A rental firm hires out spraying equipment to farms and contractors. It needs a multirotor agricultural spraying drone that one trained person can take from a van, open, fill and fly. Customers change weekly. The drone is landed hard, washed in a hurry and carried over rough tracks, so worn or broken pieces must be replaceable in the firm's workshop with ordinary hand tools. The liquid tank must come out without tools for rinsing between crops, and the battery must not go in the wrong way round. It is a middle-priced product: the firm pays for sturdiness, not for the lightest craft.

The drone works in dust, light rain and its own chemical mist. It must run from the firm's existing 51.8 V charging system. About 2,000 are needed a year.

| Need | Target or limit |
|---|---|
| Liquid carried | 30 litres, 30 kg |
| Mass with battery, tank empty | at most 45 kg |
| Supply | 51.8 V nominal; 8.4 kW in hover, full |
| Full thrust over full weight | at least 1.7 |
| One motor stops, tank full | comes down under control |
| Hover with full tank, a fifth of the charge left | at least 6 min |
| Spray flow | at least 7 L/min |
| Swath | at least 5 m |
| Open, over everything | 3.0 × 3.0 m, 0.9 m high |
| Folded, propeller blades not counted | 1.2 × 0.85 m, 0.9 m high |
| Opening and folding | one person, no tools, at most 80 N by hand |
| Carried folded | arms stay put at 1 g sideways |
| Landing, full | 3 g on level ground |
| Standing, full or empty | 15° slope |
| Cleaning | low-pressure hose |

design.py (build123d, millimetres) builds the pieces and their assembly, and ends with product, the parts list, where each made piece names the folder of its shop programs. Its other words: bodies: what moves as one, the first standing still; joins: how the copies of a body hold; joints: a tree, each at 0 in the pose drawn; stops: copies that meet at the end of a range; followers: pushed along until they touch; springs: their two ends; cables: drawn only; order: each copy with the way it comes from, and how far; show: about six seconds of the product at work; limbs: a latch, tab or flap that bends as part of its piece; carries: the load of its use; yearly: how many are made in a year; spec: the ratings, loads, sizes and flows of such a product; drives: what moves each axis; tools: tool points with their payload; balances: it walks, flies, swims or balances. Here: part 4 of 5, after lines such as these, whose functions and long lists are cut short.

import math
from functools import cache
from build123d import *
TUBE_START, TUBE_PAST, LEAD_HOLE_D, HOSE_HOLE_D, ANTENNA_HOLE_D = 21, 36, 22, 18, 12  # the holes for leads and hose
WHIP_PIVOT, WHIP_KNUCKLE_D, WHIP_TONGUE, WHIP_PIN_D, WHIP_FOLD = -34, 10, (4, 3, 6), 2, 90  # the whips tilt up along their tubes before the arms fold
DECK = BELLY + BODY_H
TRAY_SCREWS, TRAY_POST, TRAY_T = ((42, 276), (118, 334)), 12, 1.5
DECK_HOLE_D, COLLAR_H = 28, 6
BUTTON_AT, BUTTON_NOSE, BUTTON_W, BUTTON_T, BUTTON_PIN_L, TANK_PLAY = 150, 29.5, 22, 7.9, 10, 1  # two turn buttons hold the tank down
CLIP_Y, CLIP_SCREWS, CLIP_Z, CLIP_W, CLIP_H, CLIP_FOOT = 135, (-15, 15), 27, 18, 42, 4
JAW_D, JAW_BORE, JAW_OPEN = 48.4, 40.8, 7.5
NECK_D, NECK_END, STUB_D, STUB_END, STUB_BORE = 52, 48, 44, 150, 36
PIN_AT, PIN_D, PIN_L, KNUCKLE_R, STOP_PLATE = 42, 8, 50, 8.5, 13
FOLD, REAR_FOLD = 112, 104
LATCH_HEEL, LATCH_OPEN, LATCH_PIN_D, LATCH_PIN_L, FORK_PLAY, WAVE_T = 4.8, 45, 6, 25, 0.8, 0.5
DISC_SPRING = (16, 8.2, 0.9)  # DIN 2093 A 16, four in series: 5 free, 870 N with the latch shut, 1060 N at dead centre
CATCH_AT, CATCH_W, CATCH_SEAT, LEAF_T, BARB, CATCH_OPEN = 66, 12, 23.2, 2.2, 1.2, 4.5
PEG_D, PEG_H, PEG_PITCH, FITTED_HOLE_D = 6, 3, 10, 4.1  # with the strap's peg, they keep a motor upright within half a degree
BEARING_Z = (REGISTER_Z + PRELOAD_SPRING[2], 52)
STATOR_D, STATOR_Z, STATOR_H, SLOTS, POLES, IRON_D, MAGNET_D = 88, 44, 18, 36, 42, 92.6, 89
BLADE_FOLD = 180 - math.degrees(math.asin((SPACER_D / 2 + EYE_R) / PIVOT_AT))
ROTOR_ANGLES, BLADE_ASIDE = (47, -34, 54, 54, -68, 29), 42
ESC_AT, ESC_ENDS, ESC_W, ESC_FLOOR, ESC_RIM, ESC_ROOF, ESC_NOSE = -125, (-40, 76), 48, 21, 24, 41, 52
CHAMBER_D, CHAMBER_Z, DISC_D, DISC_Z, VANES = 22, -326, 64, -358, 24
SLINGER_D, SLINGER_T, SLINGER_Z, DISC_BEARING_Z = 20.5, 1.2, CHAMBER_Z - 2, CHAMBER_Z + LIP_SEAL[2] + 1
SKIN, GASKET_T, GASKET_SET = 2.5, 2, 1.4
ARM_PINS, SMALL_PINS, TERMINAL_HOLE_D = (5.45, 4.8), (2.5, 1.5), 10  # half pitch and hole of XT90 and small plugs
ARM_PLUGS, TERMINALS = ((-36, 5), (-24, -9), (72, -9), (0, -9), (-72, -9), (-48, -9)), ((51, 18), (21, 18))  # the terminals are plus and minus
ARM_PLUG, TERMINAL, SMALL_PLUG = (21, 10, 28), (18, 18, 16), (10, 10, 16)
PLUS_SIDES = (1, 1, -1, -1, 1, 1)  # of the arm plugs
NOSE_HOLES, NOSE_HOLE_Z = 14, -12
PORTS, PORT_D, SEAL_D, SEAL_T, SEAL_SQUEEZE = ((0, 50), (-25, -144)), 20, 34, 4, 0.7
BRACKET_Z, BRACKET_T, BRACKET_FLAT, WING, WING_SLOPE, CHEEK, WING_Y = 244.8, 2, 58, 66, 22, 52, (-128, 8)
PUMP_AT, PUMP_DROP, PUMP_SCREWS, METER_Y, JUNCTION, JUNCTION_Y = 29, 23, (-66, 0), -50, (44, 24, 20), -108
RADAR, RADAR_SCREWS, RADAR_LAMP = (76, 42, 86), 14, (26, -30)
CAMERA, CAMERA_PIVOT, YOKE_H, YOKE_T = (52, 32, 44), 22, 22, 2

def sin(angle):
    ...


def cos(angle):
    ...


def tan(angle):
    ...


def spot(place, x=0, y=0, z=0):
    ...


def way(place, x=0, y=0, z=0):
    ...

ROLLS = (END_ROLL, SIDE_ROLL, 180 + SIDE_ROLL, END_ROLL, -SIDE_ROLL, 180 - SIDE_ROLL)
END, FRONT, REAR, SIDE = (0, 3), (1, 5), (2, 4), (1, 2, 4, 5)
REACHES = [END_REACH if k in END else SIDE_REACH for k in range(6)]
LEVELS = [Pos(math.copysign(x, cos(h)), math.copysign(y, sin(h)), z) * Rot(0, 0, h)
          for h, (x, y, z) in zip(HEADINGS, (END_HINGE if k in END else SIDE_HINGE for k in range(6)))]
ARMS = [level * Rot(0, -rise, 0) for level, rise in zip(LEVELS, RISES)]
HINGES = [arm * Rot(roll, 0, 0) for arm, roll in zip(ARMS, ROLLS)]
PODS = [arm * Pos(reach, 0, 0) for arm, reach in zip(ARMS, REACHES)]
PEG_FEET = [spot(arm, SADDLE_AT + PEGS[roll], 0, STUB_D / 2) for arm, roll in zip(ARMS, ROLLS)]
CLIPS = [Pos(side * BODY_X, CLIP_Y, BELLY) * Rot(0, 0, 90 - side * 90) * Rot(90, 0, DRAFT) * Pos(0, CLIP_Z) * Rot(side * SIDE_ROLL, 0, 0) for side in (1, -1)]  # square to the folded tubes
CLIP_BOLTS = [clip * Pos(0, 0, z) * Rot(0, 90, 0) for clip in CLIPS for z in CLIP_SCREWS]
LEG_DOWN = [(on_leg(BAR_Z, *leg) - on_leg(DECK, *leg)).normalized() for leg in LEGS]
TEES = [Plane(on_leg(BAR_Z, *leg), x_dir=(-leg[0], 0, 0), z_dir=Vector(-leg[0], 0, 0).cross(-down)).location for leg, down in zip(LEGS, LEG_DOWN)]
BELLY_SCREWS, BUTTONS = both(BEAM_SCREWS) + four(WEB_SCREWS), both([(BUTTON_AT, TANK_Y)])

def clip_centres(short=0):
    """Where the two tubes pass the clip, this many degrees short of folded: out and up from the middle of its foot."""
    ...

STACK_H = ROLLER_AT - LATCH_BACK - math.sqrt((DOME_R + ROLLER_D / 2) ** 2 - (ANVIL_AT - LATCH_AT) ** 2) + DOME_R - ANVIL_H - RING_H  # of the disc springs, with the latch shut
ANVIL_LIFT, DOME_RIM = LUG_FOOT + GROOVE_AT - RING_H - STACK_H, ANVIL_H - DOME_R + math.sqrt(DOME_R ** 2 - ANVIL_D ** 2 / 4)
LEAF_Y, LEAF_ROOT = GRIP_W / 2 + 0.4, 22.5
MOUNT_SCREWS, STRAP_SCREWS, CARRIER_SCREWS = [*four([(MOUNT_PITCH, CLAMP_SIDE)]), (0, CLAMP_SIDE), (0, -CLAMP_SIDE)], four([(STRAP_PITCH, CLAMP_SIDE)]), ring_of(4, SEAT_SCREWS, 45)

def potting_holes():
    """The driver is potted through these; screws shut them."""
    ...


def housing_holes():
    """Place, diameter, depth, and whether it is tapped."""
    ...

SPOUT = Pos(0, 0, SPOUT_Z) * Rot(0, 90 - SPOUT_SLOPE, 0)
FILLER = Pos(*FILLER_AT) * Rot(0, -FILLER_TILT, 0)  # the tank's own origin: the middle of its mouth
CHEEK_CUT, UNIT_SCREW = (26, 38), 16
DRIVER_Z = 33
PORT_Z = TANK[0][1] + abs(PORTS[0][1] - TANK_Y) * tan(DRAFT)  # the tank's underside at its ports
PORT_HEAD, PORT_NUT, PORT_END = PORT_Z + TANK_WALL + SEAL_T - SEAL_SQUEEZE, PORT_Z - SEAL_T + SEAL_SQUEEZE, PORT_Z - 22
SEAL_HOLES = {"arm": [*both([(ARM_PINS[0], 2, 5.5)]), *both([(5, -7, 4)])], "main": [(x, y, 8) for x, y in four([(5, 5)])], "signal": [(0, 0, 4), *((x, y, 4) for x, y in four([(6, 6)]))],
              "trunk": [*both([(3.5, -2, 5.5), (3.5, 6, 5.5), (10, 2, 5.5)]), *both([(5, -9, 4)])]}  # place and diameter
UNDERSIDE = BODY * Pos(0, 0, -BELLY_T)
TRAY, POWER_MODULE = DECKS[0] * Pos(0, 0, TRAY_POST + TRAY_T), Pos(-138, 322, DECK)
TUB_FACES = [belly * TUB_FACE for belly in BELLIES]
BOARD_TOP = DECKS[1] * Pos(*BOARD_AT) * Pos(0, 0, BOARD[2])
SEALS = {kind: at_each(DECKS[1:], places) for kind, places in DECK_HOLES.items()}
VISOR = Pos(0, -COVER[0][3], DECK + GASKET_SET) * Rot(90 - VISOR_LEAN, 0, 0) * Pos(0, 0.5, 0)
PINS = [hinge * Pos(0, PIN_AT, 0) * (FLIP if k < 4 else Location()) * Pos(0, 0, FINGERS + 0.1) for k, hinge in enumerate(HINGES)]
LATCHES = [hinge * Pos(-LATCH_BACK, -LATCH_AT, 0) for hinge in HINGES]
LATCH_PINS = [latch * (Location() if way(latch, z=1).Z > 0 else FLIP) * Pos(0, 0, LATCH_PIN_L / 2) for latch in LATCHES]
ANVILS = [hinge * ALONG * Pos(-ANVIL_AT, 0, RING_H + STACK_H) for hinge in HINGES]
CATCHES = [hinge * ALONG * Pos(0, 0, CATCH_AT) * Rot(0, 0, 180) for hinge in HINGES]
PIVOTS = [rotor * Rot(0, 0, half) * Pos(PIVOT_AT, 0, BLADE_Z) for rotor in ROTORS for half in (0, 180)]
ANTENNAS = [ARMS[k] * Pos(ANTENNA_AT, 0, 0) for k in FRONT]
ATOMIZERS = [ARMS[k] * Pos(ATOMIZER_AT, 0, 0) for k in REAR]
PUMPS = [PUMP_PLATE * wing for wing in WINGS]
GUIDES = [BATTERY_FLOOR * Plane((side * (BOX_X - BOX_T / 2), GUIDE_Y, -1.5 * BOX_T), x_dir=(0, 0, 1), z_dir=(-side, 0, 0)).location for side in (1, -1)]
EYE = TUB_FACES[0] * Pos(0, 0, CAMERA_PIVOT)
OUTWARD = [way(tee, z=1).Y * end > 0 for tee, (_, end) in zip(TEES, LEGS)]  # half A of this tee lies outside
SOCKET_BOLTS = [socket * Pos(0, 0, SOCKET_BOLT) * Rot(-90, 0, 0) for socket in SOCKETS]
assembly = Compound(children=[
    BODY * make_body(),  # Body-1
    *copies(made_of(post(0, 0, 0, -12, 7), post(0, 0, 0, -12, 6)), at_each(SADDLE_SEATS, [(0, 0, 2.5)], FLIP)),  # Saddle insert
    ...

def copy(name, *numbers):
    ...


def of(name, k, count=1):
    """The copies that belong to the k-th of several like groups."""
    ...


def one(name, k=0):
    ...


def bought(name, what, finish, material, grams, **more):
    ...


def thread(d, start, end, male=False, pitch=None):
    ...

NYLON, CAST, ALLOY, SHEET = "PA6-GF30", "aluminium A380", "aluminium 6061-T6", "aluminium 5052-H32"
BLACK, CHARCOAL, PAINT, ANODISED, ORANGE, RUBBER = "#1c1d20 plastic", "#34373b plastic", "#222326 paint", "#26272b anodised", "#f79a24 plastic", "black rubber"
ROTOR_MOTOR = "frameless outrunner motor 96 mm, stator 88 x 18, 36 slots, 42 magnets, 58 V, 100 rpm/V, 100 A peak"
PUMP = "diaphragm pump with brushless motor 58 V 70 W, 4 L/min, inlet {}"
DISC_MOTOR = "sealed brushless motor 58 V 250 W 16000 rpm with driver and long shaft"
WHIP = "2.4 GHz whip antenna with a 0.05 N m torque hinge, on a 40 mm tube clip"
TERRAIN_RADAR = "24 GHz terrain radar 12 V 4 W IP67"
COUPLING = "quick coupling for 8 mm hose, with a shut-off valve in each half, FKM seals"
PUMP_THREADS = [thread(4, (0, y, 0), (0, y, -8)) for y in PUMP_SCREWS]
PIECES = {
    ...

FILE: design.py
    **bought("Hinge pin", "shoulder screw ISO 7379 8x50 M6", "stainless steel", "stainless steel 304", 27, threads=[thread(6, (0, 0, -PIN_L), (0, 0, -PIN_L - 11), True)]),
    **bought("Latch pin", "shoulder screw ISO 7379 6x25 M5", "stainless steel", "stainless steel 304", 9, threads=[thread(5, (0, 0, -LATCH_PIN_L), (0, 0, -LATCH_PIN_L - 9.5), True)]),
    **bought("Friction pin", "slotted pin ISO 8752 8x50, greased", "stainless steel", "stainless steel 420", 12), **bought("Keeper washer", "large washer ISO 7093 M4", "stainless steel", "stainless steel 304", 0.8),
    **bought("Anvil spring", "stack of four disc springs DIN 2093 A 16 FREE 5", "stainless steel", "stainless spring steel 301", 4.2),
    **bought("Bearing spring", "wave washer for a 28 mm bearing, 90 N at 1.5 mm, FREE 3", "stainless steel", "stainless spring steel 301", 1),
    **bought("Button washer", "light wave spring 6.4 x 12, 30 N at 0.5 mm, FREE 1.5", "stainless steel", "stainless spring steel 301", 0.2),
    **bought("Slot grommet", "oval rubber grommet 16 x 46 for 1.5 mm sheet", RUBBER, "rubber EPDM", 2),
    **bought("Shaft seal", "rotary lip seal DIN 3760 10 x 19 x 7 FKM", RUBBER, "rubber FKM", 2),
    **bought("Button pin", "shoulder screw ISO 7379 6x10 M5", "stainless steel", "stainless steel 304", 6, threads=[thread(5, (0, 0, -BUTTON_PIN_L), (0, 0, -BUTTON_PIN_L - 9.5), True)]),
    **bought("Shaft washer", "large washer ISO 7093 M5", "stainless steel", "stainless steel 304", 1.5),
    **bought("Stator", ROTOR_MOTOR, "copper", "copper", 540), **bought("Magnet ring", ROTOR_MOTOR, "#2b2c30 paint", "mild steel S235", 170),
    **bought("Motor driver", "potted field-oriented motor driver board 14S 120 A with 5 V lamp output", "#1d5a36 plastic", "FR4", 85), **bought("Lamp board", "LED board 5 V 0.5 W", "white plastic", "FR4", 4),
    **bought("Antenna clip", WHIP, BLACK, "ABS", 6), **bought("Rod antenna", WHIP, BLACK, "ABS", 16),
    **bought("RTK antenna", "helical GNSS antenna with M8 stud", "#3a3b44 plastic", "ABS", 28, threads=[thread(8, (0, 0, 0), (0, 0, -11), True)]),
    **bought("Radar lamp", TERRAIN_RADAR, "white plastic", "PC", 0.2), **bought("Radar", TERRAIN_RADAR, "#26282a plastic", "ABS", 190, threads=[thread(4, (0, y, 0), (0, y, -10)) for y in (-RADAR_SCREWS, RADAR_SCREWS)]),
    **bought("Camera", "sealed FPV camera 12 V 2 W", BLACK, "ABS", 75, threads=[thread(3, (side * CAMERA[0] / 2, 0, 0), (side * (CAMERA[0] / 2 - 8), 0, 0)) for side in (1, -1)]),
    **bought("Status lamp", "status LED module 12 V 0.5 W", "white plastic", "PC", 12, threads=[thread(4, (x, 0, 0), (x, 0, 8)) for x in (-NOSE_HOLES, NOSE_HOLES)]),
    **bought("Flight controller", "flight controller 12 V 5 W with IMU, compass and CAN hub", "#8a8d92 paint", ALLOY, 90), **bought("RTK receiver", "dual-antenna RTK receiver 12 V 2 W", "#8a8d92 paint", ALLOY, 45),
    **bought("Radio receiver", "2.4 GHz control and video link 12 V 4 W", BLACK, "ABS", 40), **bought("Power module", "step-down power module 60 V to 12 V 5 A with voltage sensing and CAN hub", "#8a8d92 paint", ALLOY, 65),
    **bought("Spray controller", "potted pump and flow controller 60 V 6 A", BLACK, "ABS", 110),
    **bought("Battery", "smart lithium battery 14S 51.8 V 28 Ah 20C with protection board, thermistor, power button and guide grooves", "#45484d plastic", "ABS", 9500),
    **bought("Battery socket", "floating anti-spark blade socket 60 V 300 A, 550 A for 30 s", BLACK, "PBT-GF30", 120), **bought("Arm plug", "XT90 plug and socket 90 A", "#f2c21a plastic", "PA6", 15),
    **bought("Main terminal", "board terminal M8 500 A, tinned", "zinc steel", "brass C360", 38, threads=[thread(8, (0, 0, TERMINAL[2]), (0, 0, 2))]),
    **bought("Cable lug", "tubular cable lug 16 mm2 M8, tinned", "zinc steel", "copper", 9),
    **{name: piece for kind, holes in SEAL_HOLES.items() for name, piece in bought(f"{kind.title()} grommet", f"slit cable grommet 28 with {len(holes)} holes", RUBBER, "rubber EPDM", 5).items()},
    **bought("Junction box", "potted junction box IP67 with six sockets", BLACK, "PA6", 30, threads=[thread(3, (side * UNIT_SCREW, 0, 0), (side * UNIT_SCREW, 0, -8)) for side in (1, -1)]),
    **bought("Coupling socket", COUPLING, BLACK, "acetal (POM)", 9), **bought("Coupling plug", COUPLING, BLACK, "acetal (POM)", 5),
    **bought("Small plug", "keyed 4-pole plug and socket 8 A", BLACK, "PA6", 3),
    **bought("Lead plug", "sealed 8-pole inline connector", BLACK, "PA6", 14), **bought("Yellow plug", "XT30 inline connector", "#f2d21a plastic", "PA6", 3),
    **bought("Atomizer plug", "sealed 4-pole inline connector", BLACK, "PA6", 10), **bought("Atomizer socket", "sealed 4-pole inline connector", BLACK, "PA6", 10),
    **bought("Grommet", "rubber grommet 12 x 8", RUBBER, "rubber", 1), **bought("Hose grommet", "rubber grommet 18 x 15", RUBBER, "rubber", 1), **bought("Antenna bush", "flush rubber bush 12 x 5", RUBBER, "rubber", 0.5),
    **bought("Well seal", "EPDM sealing washer 4.2 x 9 x 1.5", RUBBER, "rubber EPDM", 0.1), **bought("Filter seal", "EPDM sealing washer 12 x 18 x 2", RUBBER, "rubber EPDM", 0.3),
    **bought("Leg tie", "cable tie 4 x 120", BLACK, "PA6", 0.8), **bought("Bar tie", "cable tie 4 x 100", BLACK, "PA6", 0.6), **bought("Lead tie", "cable tie 4 x 80", BLACK, "PA6", 0.5),
    **bought("Tank pad", "self-adhesive soft rubber strip 20 x 4, 160 long", RUBBER, "rubber EPDM", 12), **bought("Strainer", "filler basket strainer 125", "white plastic", "PP", 30), **bought("Vent", "snap-in breather valve 12", BLACK, "PP", 2),
    **bought("Outlet", "tank bulkhead fitting M20", BLACK, "PP", 9, threads=[thread(PORT_D, (0, 0, PORT_END), (0, 0, PORT_Z), True, 1.5)]),
    **bought("Level switch", "float switch M20", "white plastic", "PP", 22, threads=[thread(PORT_D, (0, 0, PORT_END + 6), (0, 0, PORT_Z), True, 1.5)]),
    **bought("Port nut", "plastic lock nut M20x1.5", "#d8d8d2 plastic", "PP", 3, threads=[thread(PORT_D, (0, 0, 0), (0, 0, 7), False, 1.5)]),
    **bought("Filter", "suction filter bowl 100 mesh with union nut M20 and push-in port", BLACK, "PP", 40, threads=[thread(PORT_D, (0, 0, PORT_END + 9), (0, 0, PORT_END - 1), False, 1.5)]),
    **bought("Flow meter", "electromagnetic flow meter 10 L/min with two outlets", BLACK, "PP", 90, threads=[thread(3, (0, end * UNIT_SCREW, BRACKET_Z - 1), (0, end * UNIT_SCREW, BRACKET_Z - 9)) for end in (1, -1)]),
    **bought("Right pump", PUMP.format("left"), BLACK, "PA6", 300, threads=PUMP_THREADS), **bought("Right pump rotor", PUMP.format("left"), "steel", "mild steel S235", 90),
    **bought("Left pump", PUMP.format("right"), BLACK, "PA6", 300, threads=PUMP_THREADS), **bought("Left pump rotor", PUMP.format("right"), "steel", "mild steel S235", 90),
    **bought("Disc motor", DISC_MOTOR, "aluminium", ALLOY, 95), **bought("Disc rotor", DISC_MOTOR, "stainless steel", "stainless steel 304", 58, threads=[thread(5, (0, 0, DISC_Z - 8), (0, 0, DISC_Z + 1), True)]),
    **bought("Drip valve", "push-in anti-drip valve, 8 mm hose to 10 mm pipe", BLACK, "acetal (POM)", 6)}

UP, DOWN, INLINE = Vector(0, 0, 1), Vector(0, 0, -1), ("Atomizer plug", "Atomizer socket")
BODIES, JOINS, JOINTS, STOPS, DRIVES, LIMBS, FOLLOWERS, SPRINGS = {"frame": ["Body-1"]}, [], [], [], [], [], [], []


def put(names, source=None, travel=60, **more):
    return {"put": names, **({"from": list(source), "travel": travel} if source is not None else {}), **more}


def group(name, steps, source, travel, **more):
    return [{"group": name, "steps": steps}, put(["@" + name], source, travel, **more)]


def names_in(steps):
    return [name for step in steps for name in (names_in(step["steps"]) if "steps" in step else step["put"]) if name[0] != "@"]


def hinge(name, on, moves, place, axis=1, **more):
    JOINTS.append({"name": name, "type": "hinge", "on": on, "moves": moves, "at": list(place.position), "axis": list(way(place, z=axis)), **more})


def tube_of(k):
    return ("End tube-1", "Right front tube-1", "Right rear tube-1", "End tube-2", "Left rear tube-1", "Left front tube-1")[k]


def blades_of(k):
    return of("Right blade" if k % 2 else "Left blade", k // 2, 2)


def motor(k):
    up, n = way(PODS[k], z=1), k + 1
    (low_out, high_out), (low_in, high_in) = of("Motor bearing outer", k, 2), of("Motor bearing inner", k, 2)
    JOINS.extend([[one("Stator", k), one("Stator carrier", k), "glue"], [one("Magnet ring", k), one("Bell", k), "glue"], [one("Motor shaft", k), one("Bell", k), "press"],
                  [high_out, one("Stator carrier", k), "press"], [one("Shaft screw", k), one("Motor shaft", k), "glue"]])  # retaining compound for 175 C, and thread locker
    BODIES[f"rotor {n}"] = [low_in, high_in] + [one(name, k) for name in ("Inner spacer", "Bell", "Magnet ring", "Motor shaft", "Shaft washer", "Shaft screw")]
    hinge(f"rotor {n}", f"arm {n}", f"rotor {n}", PODS[k] * Pos(0, 0, BEARING_Z[1]), -1 if k % 2 else 1)
    DRIVES.append({"joint": f"rotor {n}", "by": [one("Stator", k), one("Magnet ring", k)], "rated": 4.8, "peak": 8.7, "speed": 24000, "brake": False})
    return [put(of("Stator carrier", k)), put([high_out, high_in], -up, 40), put(of("Inner spacer", k), -up, 40), put([low_out, low_in], -up, 20), put(of("Stator", k), up, 30),
            put(of("Bearing spring", k), -up, 15), put(of("Motor mount", k), -up, 30), put(of("Carrier screw", k, 4), -up, 45),
            *group(f"bell {n}", [put(of("Bell", k)), put(of("Magnet ring", k), -up, 20), put(of("Motor shaft", k), up, 55)], up, 50), put(of("Shaft washer", k), -up, 35), put(of("Shaft screw", k), -up, 45)]


def propeller(k):
    up, n, (low, high), washers = way(PODS[k], z=1), k + 1, of("Hub plate", k, 2), of("Blade washer", k, 4)
    steps = [put([low]), put(of("Blade bolt", k, 2), -up, 35), put(of("Hub spacer", k) + of("Blade bush", k, 2), up, 35), put(washers[::2], up, 35), put(blades_of(k), up, 35), put(washers[1::2], up, 35),
             put([high], up, 20), put(of("Blade nut", k, 2), up, 15)]
    BODIES[f"rotor {n}"] += [name for name in names_in(steps) if name not in blades_of(k)] + of("Hub screw", k, 4)
    for j, blade in enumerate(blades_of(k)):
        name = f"blade {n}{'ab'[j]}"
        BODIES[name] = [blade]
        hinge(name, f"rotor {n}", name, PIVOTS[2 * k + j], range=[-BLADE_FOLD, BLADE_FOLD], holds_by=[washers[2 * j + 1], blade])
        STOPS.extend({"joint": name, "at": end, "between": [blade, one("Hub spacer", k)]} for end in (-BLADE_FOLD, BLADE_FOLD))
    return [*group(f"propeller {n}", steps, up, 30), put(of("Hub screw", k, 4), up, 35)]


def atomizer(j):
    at, n = ATOMIZERS[j], j + 1
    up, side, out = way(at, z=1), way(at, y=1), way(at, 1)
    holes = [way(at * hole, z=1) for hole, *_ in housing_holes()]
    JOINS.extend([[one("Spout", j), one("Atomizer neck", j), "glue"], [one("Feed pipe", j), one("Spout", j), "weld"],
                  [one("Drip valve", j), one("Feed pipe", j), "press"],  # a toothed collet grips and an O-ring seals
                  *([one(name, j), one("Atomizer neck", j), "press"] for name in ("Disc bearing outer", "Shaft seal")), [one("Stalk strap", j), tube_of(REAR[j]), "clamp"]])
    BODIES[f"disc {n}"] = [one(name, j) for name in ("Disc rotor", "Disc bearing inner", "Slinger", "Disc", "Disc nut")]
    hinge(f"disc {n}", f"arm {REAR[j] + 1}", f"disc {n}", at * Pos(0, 0, DISC_BEARING_Z))
    DRIVES.append({"joint": f"disc {n}", "by": [one("Disc motor", j), one("Disc rotor", j)], "rated": 0.15, "peak": 0.3, "speed": 96000, "brake": False})  # 4 L/min take 0.114 N m, seal and air 0.015
    feed = [put(of("Spout", j)), put(of("Feed pipe", j), up, 20)]
    steps = [put(of("Atomizer neck", j)), put(of("Disc bearing outer", j) + of("Disc bearing inner", j), -up, 40), put(of("Disc motor", j) + of("Disc rotor", j), up, 115), put(of("Disc motor screw", j, 3), up, 50),
             put(of("Shaft seal", j), -up, 50), put(of("Slinger", j), -up, 50), put(of("Disc", j), -up, 40), put(of("Disc nut", j), -up, 15), *(put([name], side * hand, 10) for name, hand in zip(of("Throat screw", j, 2), (1, -1))),
             put(of("Atomizer housing", j), up, 60), *(put([name], hole, 15) for name, hole in zip(of("Band screw", j, 3), holes[4:])),
             *group(f"feed {n}", feed, way(at * SPOUT, z=1), 30), put(of("Pipe clip", j), up, 50), *(put([name], hole, 15) for name, hole in zip(of("Pipe screw", j, 2), holes[2:4])), put(of("Drip valve", j), up, 20),
             put(of("Stalk", j), up, 35), *(put([name], hole, 20) for name, hole in zip(of("Stalk screw", j, 2), holes)), put(of("Stalk holder", j), up, 45), put(of("Stalk bolt", j), side, 60), put(of("Stalk nut", j), -side, 12)]
    return [*group(f"atomizer {n}", steps, -up, 40), put(of("Stalk strap", j), up, 40), put(of("Holder screw", j, 4), up, 30), *(put([name], path=[list(-up * 14), list(side * math.copysign(50, y))]) for name, (_, y) in zip(of("Holder nut", j, 4), STRAP_SCREWS)),
            put(of("Nozzle rail", j), -up, 20), put(of("Rail screw", j, 2), -up, 15)]


def latch(k):
    """The catch is pushed aside and the lever lifted; the wave washers keep it open. Shutting it takes about 65 N."""
    n, lever, anvil, catch, pin, aside = k + 1, one("Latch", k), one("Latch anvil", k), one("Latch catch", k), way(LATCH_PINS[k], z=1), way(HINGES[k], y=-1)
    JOINS.append([one("Roller pin", k), lever, "press"])
    BODIES[f"latch {n}"], BODIES[f"anvil {n}"] = [lever, one("Latch roller", k), one("Roller pin", k)], [anvil, one("Anvil clip", k)]
    LIMBS.append({"name": f"catch {n}", "of": catch, "box": [[LEAF_ROOT, 5, -CATCH_W], [60, 20, CATCH_W]],
                  "at": list(spot(CATCHES[k], LEAF_ROOT, LEAF_Y + LEAF_T / 2)), "axis": list(way(CATCHES[k], z=1)), "range": [0, CATCH_OPEN]})
    hinge(f"latch {n}", "frame", f"latch {n}", LATCHES[k], -1, range=[0, LATCH_OPEN], holds_by=[of("Latch washer", k, 2)[0], lever], after={f"catch {n}": CATCH_OPEN})
    JOINTS.append({"name": f"anvil {n}", "type": "slide", "on": f"arm {n}", "moves": f"anvil {n}", "at": list(ANVILS[k].position), "axis": list(way(ANVILS[k], z=1)), "range": [4 * DISC_SPRING[2] - STACK_H, ANVIL_LIFT]})
    FOLLOWERS.append({"joint": f"anvil {n}", "between": [anvil, one("Latch roller", k)], "toward": 1})
    SPRINGS.append({"copy": one("Anvil spring", k), "from": [f"arm {n}", list(spot(ANVILS[k], z=-STACK_H))], "to": [f"anvil {n}", list(ANVILS[k].position)]})
    STOPS.extend([{"joint": f"latch {n}", "at": 0, "between": [lever, catch]}, {"joint": f"latch {n}", "at": LATCH_OPEN, "between": [lever, one("Root", k)]},
                  {"joint": f"anvil {n}", "at": ANVIL_LIFT, "between": [one("Anvil clip", k), one("Arm flange", k)]}])
    parts = [put([lever]), put(of("Latch roller", k), aside, 20), put(of("Roller pin", k), pin, 30)]
    return [put(of("Latch washer", k, 2), aside, 20), *group(f"latch {n}", parts, aside, 30, aside={f"catch {n}": list(way(CATCHES[k], y=BARB + 0.4))}),
            put(of("Latch pin", k), pin, 40), put(of("Latch nut", k), -pin, 15)]


def clip_finger(k):
    """The long finger of the jaw that takes side arm k."""
    j, end, name = k // 3, 1 if k in FRONT else -1, f"finger {k + 1}"
    x, y = list(clip_centres())[k in REAR]
    root, far = y + end * 3, y + end * JAW_D
    LIMBS.append({"name": name, "of": one("Arm clip", j), "box": [[x - JAW_D / 2 - 3, min(root, far), -CLIP_W], [x + JAW_D, max(root, far), CLIP_W]],
                  "at": list(spot(CLIPS[j], x - (JAW_D + JAW_BORE) / 4, root)), "axis": list(way(CLIPS[j], z=end)), "range": [0, JAW_OPEN]})
    FOLLOWERS.append({"joint": name, "between": [name, tube_of(k)], "toward": -1})


def hinge_pin(k):
    """The end arms fold downward, so their pin is tight in its eyes: it bears about 7 N m, as much as the arm's weight asks."""
    head = way(PINS[k], z=1)
    if k in SIDE:
        j = SIDE.index(k)
        return [put(of("Hinge pin", j), head, 65), put(of("Pin washer", j), -head, 15), put(of("Pin nut", j), -head, 15)]
    j = END.index(k)
    over, under = of("Keeper washer", j, 2)
    JOINS.append([one("Friction pin", j), one("Root", k), "press"])
    return [put(of("Friction pin", j), head, 55), put([over], head, 15), put(of("Keeper screw", j), head, 65), put([under], -head, 15), put(of("Keeper nut", j), -head, 15)]


def whip(k):
    """It is laid inboard along its tube, so that it clears the rear arm when both are folded."""
    j = FRONT.index(k)
    name, pair = f"antenna {j + 1}", [one("Antenna clip", j), one("Rod antenna", j)]
    BODIES[name] = pair[1:]
    hinge(name, f"arm {k + 1}", name, ANTENNAS[j] * Pos(0, 0, WHIP_PIVOT) * Rot(-90, 0, 0), range=[0, WHIP_FOLD], holds_by=pair)
    STOPS.extend({"joint": name, "at": end, "between": pair} for end in (0, WHIP_FOLD))
    return pair


def arm(k):
    n, out, up, across, tube = k + 1, way(ARMS[k], 1), way(ARMS[k], z=1), way(HINGES[k], z=1), tube_of(k)
    lens = one("Red lens", FRONT.index(k)) if k in FRONT else one("White lens", (END + REAR).index(k))
    antenna = whip(k) if k in FRONT else []
    grommet = of("Hose grommet", REAR.index(k)) if k in REAR else of("Antenna bush", FRONT.index(k)) if k in FRONT else []
    (root_liner, liner), screws, latch_steps = of("Hinge liner", k, 2), of("Tube screw", k, 2), latch(k)
    JOINS.extend([[one("Arm flange", k), tube, "glue"], [one("Mount strap", k), tube, "clamp"], [one("Controller strap", k), tube, "clamp"], [one("Motor driver", k), one("Controller case", k), "glue"], [one("Lamp cup", k), tube, "glue"],
                  [one("Lamp board", k), one("Lamp cup", k), "glue"], [lens, one("Lamp cup", k), "glue"], [root_liner, one("Root", k), "glue"], [liner, one("Arm flange", k), "glue"],
                  *([name, tube, "clamp"] for name in antenna[:1]), *([name, tube, "snap"] for name in grommet)])
    controller = [put(of("Controller case", k)), put(of("Motor driver", k), -up, 25), *(put([name], way(PODS[k] * at, z=1), 10) for name, at in zip(of("Case screw", k, 4), potting_holes()))]
    steps = [put(of("Arm flange", k)), put([liner], -out, 20), put(of("Anvil spring", k), out, 15), put(of("Latch anvil", k), out, 25), put(of("Anvil clip", k), way(HINGES[k], y=-1), 20), put([tube], out, 70),
             put(of("Latch catch", k), out, REACHES[k]), put(screws[:1], across, 15), put(screws[1:], -across, 15),
             *([put(grommet, -up, 15)] if grommet else []), *([put(antenna, out, 360)] if antenna else []),
             put(of("Controller base", k), up, 30), *group(f"controller {n}", controller, up, 25), put(of("Controller strap", k), -up, 30),
             put(of("Controller screw", k, 4), -up, 45), *group(f"motor {n}", motor(k), up, 40), put(of("Mount strap", k), -up, 30), put(of("Mount screw", k, len(MOUNT_SCREWS)), -up, 25),
             put(of("Lamp cup", k), out, 20), put(of("Lamp board", k), out, 20), put([lens], out, 15), *(atomizer(REAR.index(k)) if k in REAR else [])]
    moving = [name for body in BODIES.values() for name in body]
    BODIES[f"arm {n}"] = [name for name in names_in(steps) if name not in moving] + ([one(name, REAR.index(k)) for name in INLINE] if k in REAR else [])
    if k in SIDE:
        clip_finger(k)
    end = REAR_FOLD if k in REAR else FOLD
    holds = [one("Friction pin", END.index(k)), one("Arm flange", k)] if k in END else [one("Latch roller", k), one("Latch anvil", k)]
    hinge(f"fold {n}", "frame", f"arm {n}", HINGES[k] * Pos(0, PIN_AT, 0), range=[0, end], holds_by=holds, after={f"latch {n}": LATCH_OPEN, **stowed(k)})
    STOPS.extend([{"joint": f"fold {n}", "at": 0, "between": [one("Arm flange", k), one("Root", k)]},
                  {"joint": f"fold {n}", "at": end, "between": [tube, one("Arm clip", REAR.index(k))] if k in REAR else [one("Arm flange", k), one("Root", k)]}])
    return [put([root_liner], out, 20), *group(f"arm {n}", steps, out, 30), *hinge_pin(k), *latch_steps]


def stowed(k):
    """Before an arm folds, its blades are laid side by side, pointing inboard at a slant to it, and the blades and the whip in its way are turned aside."""
    laid = {}
    for j in {1: (1, 2), 2: (2, 1), 4: (4, 5), 5: (5, 4)}.get(k, (k,)):
        toward = 180 if j == k else 0
        toward += (BLADE_ASIDE if ROLLS[j] % 360 < 90 or ROLLS[j] % 360 > 270 else -BLADE_ASIDE) * (j == k)
        turn = (toward - 90 - ROTOR_ANGLES[j] + 180) % 360 - 180
        laid |= {f"rotor {j + 1}": -turn if j % 2 else turn, f"blade {j + 1}a": 86, f"blade {j + 1}b": -86}
        if j in FRONT:
            laid[f"antenna {FRONT.index(j) + 1}"] = WHIP_FOLD
    return laid


def landing_gear():
    tee_way = [way(tee, z=1 if out else -1) for tee, out in zip(TEES, OUTWARD)]
    JOINS.extend([[one("Foot", k), one("Landing frame", k // 2), "press"] for k in range(4)] +
                 [[name, "Landing frame-1", "tie"] for name in copy("Leg tie", 1, 2)] + [[name, "Crossbar-1", "tie"] for name in copy("Bar tie", 1, 2)])
    steps = [put(copy("Landing frame", 1, 2)), *(put(of("Foot", j, 2), along=one("Landing frame", j)) for j in (0, 1)), put(["Belly plate-1"], UP, 60)]
    for k in range(4):
        across = way(SOCKET_BOLTS[k], z=1)
        steps += [put(of("Leg socket", k), -LEG_DOWN[k], 65), put(of("Socket bolt", k), across, 45), put(of("Socket nut", k), -across, 12), put(of("Leg tee B" if OUTWARD[k] else "Leg tee A", k), -tee_way[k], 30)]
    for j in (0, 1):
        steps += [put(of("Crossbar", j), tee_way[2 * j], 30)]
    for k in range(4):
        steps += [put(of("Leg tee A" if OUTWARD[k] else "Leg tee B", k), tee_way[k], 30), put(of("Leg bolt", k, 2) + of("Bar bolt", k), tee_way[k], 45), put(of("Tee nut", k, 2) + of("Tee nut", 8 + k), -tee_way[k], 15)]
    return steps + [put(copy("Bar tee", 1, 3), DOWN, 25), put(["Radar bar-1"], UP, 25), put(copy("Bar tee", 2, 4), UP, 25), put(copy("Bar bolt", *range(5, 11)), UP, 35), put(copy("Tee nut", *range(13, 19)), DOWN, 15),
                    put(["Radar clamp-1"], DOWN, 20), put(["Radar clamp-2"], UP, 20), put(["Radar-1", "Radar lamp-1"], DOWN, 20), put(copy("Radar screw", 1, 2), UP, 35)]


def frame():
    JOINS.extend([name, "Body-1", "press"] for name in of("Saddle insert", 0, 24) + of("Button insert", 0, 2))  # knurled and melted in
    JOINS.extend([[name, "Body-1", "glue"] for name in of("Tank pad", 0, 2)] + [[name, "Belly plate-1", "snap"] for name in of("Slot grommet", 0, 2)] +
                 [[one("Root", k), one("End cap", END.index(k)) if k in END else one("Side cap", SIDE.index(k)), "clamp"] for k in range(6)])
    steps = [put(["Body-1"]), put(of("Saddle insert", 0, 24) + of("Button insert", 0, 2), DOWN, 50),
             *(put(of("Root", k), path=[list(DOWN * (PEG_H + 2)), list(DOWN * 65 + way(LEVELS[k], 2))]) for k in range(6)), put(of("Side cap", 0, 4) + of("End cap", 0, 2), DOWN, 50), put(of("Saddle screw", 0, 24), DOWN, 45)]
    for j in (0, 1):
        out = way(CLIP_BOLTS[2 * j], z=1)
        steps += [put(of("Arm clip", j), out, 20), put(of("Clip screw", j, 2), out, 18), put(of("Clip nut", j, 2), path=[list(-out * 12), list(DOWN * 50)])]
    return steps + [put(of("Tank pad", 0, 2), UP, 20)]


def electrics():
    ahead, astern, modules = way(TUB_FACES[0], z=1), way(TUB_FACES[1], z=1), ["Flight controller-1", "RTK receiver-1", "Radio receiver-1", "Power module-1"]
    plugs = of("Arm plug", 0, 6) + of("Main terminal", 0, 2) + of("Small plug", 0, 4)
    seals = [name for kind, places in SEALS.items() for name in of(f"{kind.title()} grommet", 0, len(places))]
    JOINS.extend([name, "Body-1", "press"] for name in seals)
    JOINS.extend([name, "Body-1" if k // 3 else "Tray-1", "glue"] for k, name in enumerate(modules))  # on foam tape
    JOINS.extend([name, "Power board-1", "solder"] for name in plugs)
    JOINS.extend([["Visor-1", "Front cover-1", "glue"], ["Grommet-1", "Tub-1", "snap"]] +
                 [[one("Well plug", k), "Rear cover-1" if k // 4 else "Front cover-1", "press"] for k in range(8)])
    front_tub = [put(["Tub-1"]), put(["Grommet-1"], DOWN, 15), put(["Spray controller-1"], UP, 70), put(copy("Board screw", 5, 6), UP, 70), put(["Camera yoke-1"], ahead, 20), put(of("Yoke screw", 0, 2), ahead, 40),
                 put(of("Yoke nut", 0, 2), path=[list(-ahead * 10), list(UP * 30)]), put(["Camera-1"], ahead, 40), *(put([one("Camera screw", j)], way(EYE, side), 15) for j, side in enumerate((1, -1)))]
    rear_tub = [put(["Tub-2"]), put(["Status lamp-1"], astern, 20), put(of("Status screw", 0, 2), path=[list(-astern * 14), list(UP * 30)])]
    power = [put(seals, UP, 20), *group("board", [put(["Power board-1"]), put(plugs, UP, 20)], UP, 40), put(of("Board screw", 0, 4), UP, 40),
             put(of("Cable lug", 1, 2), UP, 30), put(of("Cable lug", 0, 2), UP, 30), put(of("Terminal screw", 0, 2), UP, 30)]
    guides = [step for j, at in enumerate(GUIDES) for step in (put(of("Battery guide", j), UP, 220), put(of("Guide screw", j, 2), way(at, z=-1), 15))]
    front_cover = [put(["Front cover-1"]), put(["Visor-1"], way(VISOR, z=1), 20), put(of("RTK antenna", 0, 2), UP, 20), put(of("Antenna nut", 0, 2), DOWN, 120)]
    JOINS.extend([name, "Battery floor-1", "glue"] for name in of("Battery pad", 0, 4))
    box = [put(of("Battery cheek", 0, 2)), put(["Battery floor-1"], UP, 220), put(of("Floor screw", 0, 4), UP, 220), put(of("Floor nut", 0, 4), DOWN, 15), put(of("Battery pad", 0, 4), UP, 220)]
    return [*group("battery box", box, UP, 230), put(["Battery socket-1"], UP, 40), put(of("Deck screw", 0, 6), UP, 40), *guides, put(["Battery hook-1"], UP, 20), put(of("Hook screw", 0, 2), UP, 30),
            put(["Tray-1"], UP, 30), put(of("Tray screw", 0, 4), UP, 30), put(modules, UP, 30), *power,
            *group("front tub", front_tub, DOWN, 60), *group("rear tub", rear_tub, DOWN, 60), put(of("Tub screw", 0, 8), DOWN, 100), put(of("Cover gasket", 0, 2), UP, 50),
            *group("front cover", front_cover, UP, 60), put(["Rear cover-1"], UP, 60), put(of("Well seal", 0, 8), UP, 110), put(of("Cover screw", 0, 8), UP, 110), put(of("Well plug", 0, 8), UP, 20)]


def tank():
    mouth, inner, outer = way(FILLER, z=1), copy("Port seal", 1, 3), copy("Port seal", 2, 4)
    under_mouth = spot(FILLER, z=-220)
    through_mouth = lambda j: [list(UP * 60), list(under_mouth - Vector(*PORTS[j], PORT_HEAD + 60)), list(mouth * 300)]
    JOINS.extend([["Tank-1", name, "rests"] for name in of("Tank pad", 0, 2)] + [["Vent-1", "Filler cap-1", "snap"], ["Battery-1", "Battery hook-1", "snap"]])
    JOINS.extend(join for k in range(4) for join in ([one("Tank boss", k), "Tank-1", "weld"], [one("Boss insert", k), one("Tank boss", k), "press"]))  # on a hot plate, in a jig
    JOINS.extend([one("Coupling socket", j), pump, "press"] for j, pump in enumerate(("Right pump-1", "Left pump-1")))  # a toothed collet grips and an O-ring seals
    for j, side in enumerate(("Right", "Left")):
        BODIES[f"pump {j + 1}"] = [f"{side} pump rotor-1"]
        hinge(f"pump {j + 1}", "frame", f"pump {j + 1}", PUMPS[j] * Pos(0, -85, -PUMP_DROP) * Rot(90, 0, 0))
        DRIVES.append({"joint": f"pump {j + 1}", "by": [f"{side} pump-1", f"{side} pump rotor-1"], "rated": 0.2, "peak": 0.4, "speed": 18000, "brake": False})
    pumps = [put(["Pump bracket-1"]), put(["Flow meter-1", "Junction box-1"], DOWN, 40), put(of("Meter screw", 0, 4), UP, 20)]
    for j, side in enumerate(("Right", "Left")):
        pumps += [put([f"{side} pump-1", f"{side} pump rotor-1"], (0, -1, 0), 150), put(of("Pump screw", j, 2), way(PUMPS[j], z=1), 15), put(of("Coupling socket", j) + of("Coupling plug", j), (0, 1, 0), 20)]
    return [put(["Tank-1"]), put(of("Tank boss", 0, 4), DOWN, 15), put(of("Boss insert", 0, 4), DOWN, 15),
            *(put([name], path=through_mouth(j)) for j, pair in enumerate(zip(inner, ("Outlet-1", "Level switch-1"))) for name in pair), put(outer, DOWN, 40),
            put(of("Port nut", 0, 2), DOWN, 40), *group("pumps", pumps, DOWN, 50), put(of("Bracket screw", 0, 4), DOWN, 20), *group("filter", [put(["Filter-1"]), put(["Filter seal-1"], UP, 15)], DOWN, 30),
            put(["Cap seal-1"], mouth, 20), put(["Strainer-1"], mouth, 60), put(["Cap seal-2"], mouth, 20),
            *group("cap", [put(["Filler cap-1"]), put(["Vent-1"], mouth, 15)], mouth, 35)]


def tank_button(j):
    """Turned across, it frees the tank; the wave washer keeps it where it is set."""
    name, at = f"button {j + 1}", UNDERSIDE * Pos(*BUTTONS[j])
    BODIES[name] = of("Tank button", j)
    hinge(name, "frame", name, at, holds_by=[one("Button washer", j), one("Tank button", j)])
    return [put(of("Tank button", j), (math.copysign(1, at.position.X), 0, 0), 30), put(of("Button washer", j), DOWN, 15), put(of("Button pin", j), DOWN, 25)]


ORDER = [*landing_gear(), *group("frame", frame(), UP, 90), put(of("Socket screw", 0, 16), UP, 25), put(of("Belly screw", 0, len(BELLY_SCREWS)), DOWN, 20), put(of("Slot grommet", 0, 2), DOWN, 15),
         *(step for k in range(6) for step in arm(k)), *electrics(),
         *group("tank", tank(), UP, 420), *tank_button(0), *tank_button(1), put(["Lead plug-1", "Yellow plug-1"], DOWN, 30), put(copy("Leg tie", 1, 2) + copy("Bar tie", 1, 2) + copy("Lead tie", 1, 2), in_place="tied"),
         *(put([one(name, j) for name in INLINE], DOWN, 30) for j in (0, 1)), *(step for k in range(6) for step in propeller(k)), put(["Battery-1"], UP, 320)]


# ---- Cables and hoses ----
# 51.8 V rail (58.8 V full; 162 A in hover with a full tank, 490 A for seconds): battery -> anti-spark socket, which is the isolator -> two 16 mm2 silicone leads a pole
#   -> bolted 500 A terminals -> power board. The board stands on the deck under the gasketed rear cover, and its leads leave through grommets; the hoses stay below the deck, which drains.
#   Rotors 1 to 6: 27 A each in hover, 82 A peak, on a 6 mm2 pair from an arm plug to the 120 A driver, then three 4 mm2 phase leads (44 A, 91 A peak) to the stator. No brakes or encoders.
#   No fuse lies in the rotors' path, lest it blow in flight: the drivers limit their current, and the battery has its own protection.
#   Disc motors: 5 A each, fused at 10 A, on a four-core lead (supply, return, PWM, signal ground) from a small plug.
#   Spray controller: 3 A, fused at 5 A, on a four-core lead that also takes the disc PWM back. A two-core lead (yellow plug, 2.8 A) and an eight-core signal lead (lead plug) go on to the
#   junction box under the tank, which has a socket for each pump (1.4 A), the flow meter and the level switch.
#   Power module: 0.5 A, fused at 2 A.
# 12 V rail (power module, 5 A; 1.5 A used): bus lead -> flight controller -> RTK receiver, radio receiver, radar, camera; status lamp from the module's hub.
# 5 V rails (each driver, 0.1 A): the lamp at its arm's tip.
# Signals: flight controller -> front drivers and spray controller; over the bus and the hub -> rear drivers. The radio's stop command cuts all drives.

POWER_D, MAIN_D, PHASE_D, LEAD_D, SIGNAL_D, COAX_D, BEND = 5.5, 8, 4.5, 4, 3, 2.5, 3.5
RED, WHITE, GREY = "#c4231b plastic", "#f1f1ea plastic", "#8d9094 plastic"
LANES = {"+": (3, 4), "-": (-3, 4), "signal": (0, 9.8), "hose": (0, -5.5), "lead": (7.5, -2.5)}  # across and up in an arm

SLIDES = 90  # the leads slide in root and tube this far either side of a hinge, over its liners; their braided sleeve is left out
SLACK_R, SLACK_STEP, SLACK_L = 14, 16, 214  # beyond it they lie in one loose turn and back, which gives the 45 mm that folding draws
CORNERS = {  # of each run on the frame; where two runs share a name, the left is the image of the right
    "main 1": [(71, 242, 535), (121, 231, 531), (140, 192, 536), (150, 167, 539)],
    "main 2": [(63, 231, 530), (115, 226, 535), (135, 178, 538), (141, 164, 539)],
    "main 3": [(83, 252, 544), (133, 230, 548), (146, 193, 550), (152, 166, 550)],
    "main 4": [(61, 257, 535), (127, 233, 539), (127, 184, 550), (141, 161, 550)],
    "nose +": [(-66, 234, 530), (-122, 226, 533), (-159, 73, 526), (-160, -165, 527), (-122, -198, 528), (-14, -259, 531)],
    "nose -": [(-54, 262, 534), (-124, 235, 528), (-165, 72, 525), (-166, -166, 530), (-125, -202, 531), (-17, -267, 533)],
    "right front +": [(-53, 229, 531), (-118, 224, 538), (-158, 57, 532), (-161, -162, 533), (-124, -197, 535), (36, -266, 548), (77, -284, 551)],
    "right front -": [(-46, 258, 534), (-126, 223, 539), (-164, 51, 535), (-166, -175, 536), (-92, -223, 540), (48, -272, 537), (89, -301, 544)],
    "left front +": [(-83, 230, 544), (-112, 224, 542), (-159, 31, 542), (-160, -139, 542), (-123, -218, 544), (-96, -277, 538)],
    "left front -": [(-109, 239, 546), (-115, 229, 546), (-164, 65, 545), (-166, -154, 544), (-97, -279, 549), (-104, -306, 550)],
    "rear +": [(84, 297, 549)],
    "rear -": [(85, 289, 552)],
    "tail +": [(-5, 271, 541)],
    "tail -": [(5, 269, 545)],
    "hose": [(96, 80, 229), (122, 161, 514), (121, 181, 524), (113, 220, 525), (81, 258, 523), (91, 279, 531)],
    "right disc over": [(82, 314, 625), (87, 288, 623), (86, 268, 614)],
    "left disc over": [(-50, 305, 641), (-49, 281, 652)],
    "right disc": [(91, 287, 547), (105, 310, 545)],
    "left disc": [(-79, 274, 548), (-95, 297, 546)],
    "right front signal": [(52, -272, 560), (65, -281, 559)],
    "left front signal": [(-63, -281, 557), (-73, -288, 556)],
    "nose signal": [(-7, -270, 544)],
    "right rear signal over": [(-102, 277, 589), (-85, 260, 600), (-58, 253, 607), (19, 251, 604)],
    "left rear signal over": [(-113, 280, 584), (-95, 268, 589)],
    "right rear signal": [(63, 271, 555), (88, 296, 556)],
    "left rear signal": [(-89, 278, 556), (-94, 287, 554)],
    "tail signal over": [(-123, 279, 586), (-105, 250, 598), (-33, 250, 599)],
    "tail signal": [(-1, 265, 548)],
    "right whip over": [(75, -287, 599), (53, -272, 598)],
    "right whip": [(58, -277, 556), (87, -296, 548)],
    "left whip over": [(41, -286, 598), (16, -267, 599)],
    "left whip": [(9, -263, 556), (-4, -258, 553), (-74, -283, 539)],
    "module": [(-88, 319, 621), (-135, 292, 606), (-153, 283, 597), (-160, 286, 587)],
    "bus over": [(-126, 271, 587), (-105, 250, 593), (-73, 251, 595)],
    "bus": [(-60, 249, 541), (-108, 226, 548), (-131, 149, 548), (-157, 56, 548), (-161, -151, 548), (-133, -190, 548), (-26, -241, 548), (-1, -252, 551)],
    "spray supply over": [(-12, 313, 623), (-8, 274, 628)],
    "spray supply": [(-37, 237, 525), (-99, 240, 530), (-119, 227, 528), (-139, 148, 524), (-141, 40, 523), (-141, -182, 522), (-119, -216, 528), (-38, -264, 524), (-32, -266, 519), (-15, -264, 493), (-17, -269, 484)],
    "spray signal": [(-1, -264, 523), (13, -266, 495), (17, -269, 485)],
    "camera": [(-23, -274, 515), (-20, -286, 509), (-16, -300, 503)],
    "status over": [(-131, 281, 586), (-104, 250, 603), (-33, 251, 603)],
    "status": [(15, 275, 509), (15, 281, 503), (6, 328, 505)],
    "radar": [(37, -245, 549), (143, -203, 526), (152, -200, 521), (160, -202, 506)],
    "radar tee": [(204, -270, 212), (209, -277, 160), (160, -287, 160)],
    "radar bar": [(46, -286, 160), (39, -183, 161), (30, -48, 162), (28, -15, 161)],
    "pump signal": [(-146, -50, 340), (-130, -7, 297), (-101, 21, 256), (-56, -17, 240), (-29, -64, 238), (-22, -85, 237)],
    "pump supply": [(-135, -66, 332), (-127, -10, 289), (-92, 17, 257), (-58, -4, 236), (-25, -59, 236), (-16, -78, 236)],
    "right pump": [(73, -143, 230), (34, -134, 229)],
    "left pump": [(-76, -145, 226), (-29, -136, 225)],
    "level lead": [(-22, -136, 232), (-18, -125, 230)],
    "rtk link": [(-46, -297, 595), (-64, -300, 595)],
    "radio link": [(46, -289, 593), (67, -282, 593), (101, -303, 594)],
    "left rtk": [(-84, -302, 596), (-108, -293, 642), (-122, -290, 669)],
    "right rtk": [(-101, -304, 595), (-68, -283, 607), (62, -282, 646), (121, -289, 665)],
}


def cable(d, finish, corners):
    """Straights between corners (body, place), joined by bends."""
    at = [Vector(place) for _, place in corners]
    ways = [(b - a).normalized() for a, b in zip(at, at[1:])]
    through = [(corners[0][0], at[0], ways[0])]
    for (body, _), p, a, b in zip(corners[1:], at[1:], ways, ways[1:]):
        half, r = a.get_angle(b) / 2, BEND * d
        bend = [(p - a * (r * tan(half)), a), (p + b * (r * tan(half)), b)] if half > 1 else [(p, (a + b).normalized())]
        if half > 25:
            bend.insert(1, (p + (b - a).normalized() * (r / cos(half) - r), (a + b).normalized()))
        through += [(body, *point) for point in bend]
    through.append((corners[-1][0], at[-1], ways[-1]))
    through = [point for point, then in zip(through, through[1:]) if (point[1] - then[1]).length > d / 4] + through[-1:]
    return {"d": d, "finish": finish, "through": [[body, list(p), list(heading)] for body, p, heading in through]}


def hand(k):
    return -1 if k > 3 else 1


def fixed(*places):
    return [("frame", Vector(place)) for place in places]


def run(name, side=1):
    return fixed(*((side * x, y, z) for x, y, z in CORNERS[name]))


def on_arm(k, start, *points):
    return [(f"arm {k + 1}", spot(ARMS[k], start + x, hand(k) * y, z)) for x, y, z in points]


def into_arm(k, lane):
    """From the mouth of a root through its hinge, and the slack in the tube."""
    y, z = LANES[lane]
    start = math.degrees(math.atan2(z, y))
    turn = [(0, y, z), *((SLACK_STEP * n, r * cos(start + 60 * n), r * sin(start + 60 * n)) for n, r in enumerate((SLACK_R - 4, *[SLACK_R] * 5), 1))]
    return fixed(*(spot(ARMS[k], x, hand(k) * y, z) for x in (10 - STUB_END, -SLIDES))) + on_arm(k, SLIDES, *turn, *((SLACK_L - x, *rest) for x, *rest in reversed(turn)))


def plug(at, size, aside=0):
    return fixed(spot(BOARD_TOP, at[0] + aside, at[1], size[2]))


def socket(x, y):
    return fixed((x, y, DECK + TRAY_POST + TRAY_T + 7))


def hub(x):
    return fixed(spot(POWER_MODULE, x, -31, 7))


def junction(x, z, end=-1):
    return fixed((x, JUNCTION_Y + end * JUNCTION[1] / 2, z))


def through(kind, seal, hole, d, high=None):
    """Down through a hole of a grommet in the deck."""
    x, y, _ = SEAL_HOLES[kind][hole]
    return fixed(*(spot(SEALS[kind][seal], x, y, z) for z in (high or COLLAR_H + 2 + BEND * d, -1 - BEND * d)))


def below_deck(name, x, kind, seal, hole, d=SIGNAL_D):
    """A signal lead from a socket of the flight controller or of the hub, through the deck."""
    if kind == "signal":
        start = socket(x, -HUB_FACE)
        return start + through(kind, seal, hole, d, start[0][1].Z - DECK)
    return hub(x) + run(f"{name} over") + through(kind, seal, hole, d)


# For each arm: its run, its grommet, and the holes of plus and minus; then its signal's run, socket, grommet and hole
POWER_WAYS = (("nose", "trunk", 0, 0, 1), ("right front", "trunk", 0, 4, 2), ("rear", "arm", 0, 1, 0), ("tail", "arm", 1, 1, 0), ("rear", "arm", 2, 0, 1), ("left front", "trunk", 0, 3, 5))
SIGNAL_WAYS = (("nose", -16, "signal", 1, 0), ("right front", 24, "signal", 0, 3), ("right rear", 24, "arm", 0, 3), ("tail", 8, "arm", 1, 3), ("left rear", 16, "arm", 2, 3), ("left front", -24, "signal", 1, 4))


def arm_runs(k):
    """Power and signal from the body to the driver, and the driver's leads to stator and lamp. They are threaded bare, and get their plugs afterwards."""
    driver, (name, kind, seal, *holes) = REACHES[k] + ESC_AT, POWER_WAYS[k]
    for pole, finish, sign, hole in zip("+-", (RED, RUBBER), (1, -1), holes):
        (y, z), pin = LANES[pole], plug(ARM_PLUGS[k], ARM_PLUG, sign * PLUS_SIDES[k] * ARM_PINS[0])
        arch = pin[0][1] + UP * (BEND * POWER_D + (1 if k else 8))
        yield POWER_D, finish, pin + fixed(arch) + through(kind, seal, hole, POWER_D, arch.Z - DECK) + run(f"{name} {pole}", hand(k) if k in REAR else 1) + into_arm(k, pole) + on_arm(k, driver, (0, y, z), (0, y, DRIVER_Z))
    name, *passage = SIGNAL_WAYS[k]
    yield SIGNAL_D, GREY, below_deck(f"{name} signal", *passage) + run(f"{name} signal") + into_arm(k, "signal") + on_arm(k, driver, (-6, *LANES["signal"]), (-6, 0, DRIVER_Z))
    yield COAX_D, RUBBER, on_arm(k, driver, (7, 0, DRIVER_Z), (7, 0, 4), (TUBE_PAST - ESC_AT - 20, 0, 0), (TUBE_PAST - ESC_AT + SKIN, 0, 0))
    for y in (-5, 0, 5):
        yield PHASE_D, RUBBER, on_arm(k, REACHES[k], (ESC_AT + 48, y, 30.7), (-41, y, 30.7), (-35, y, STATOR_Z - 3.5))
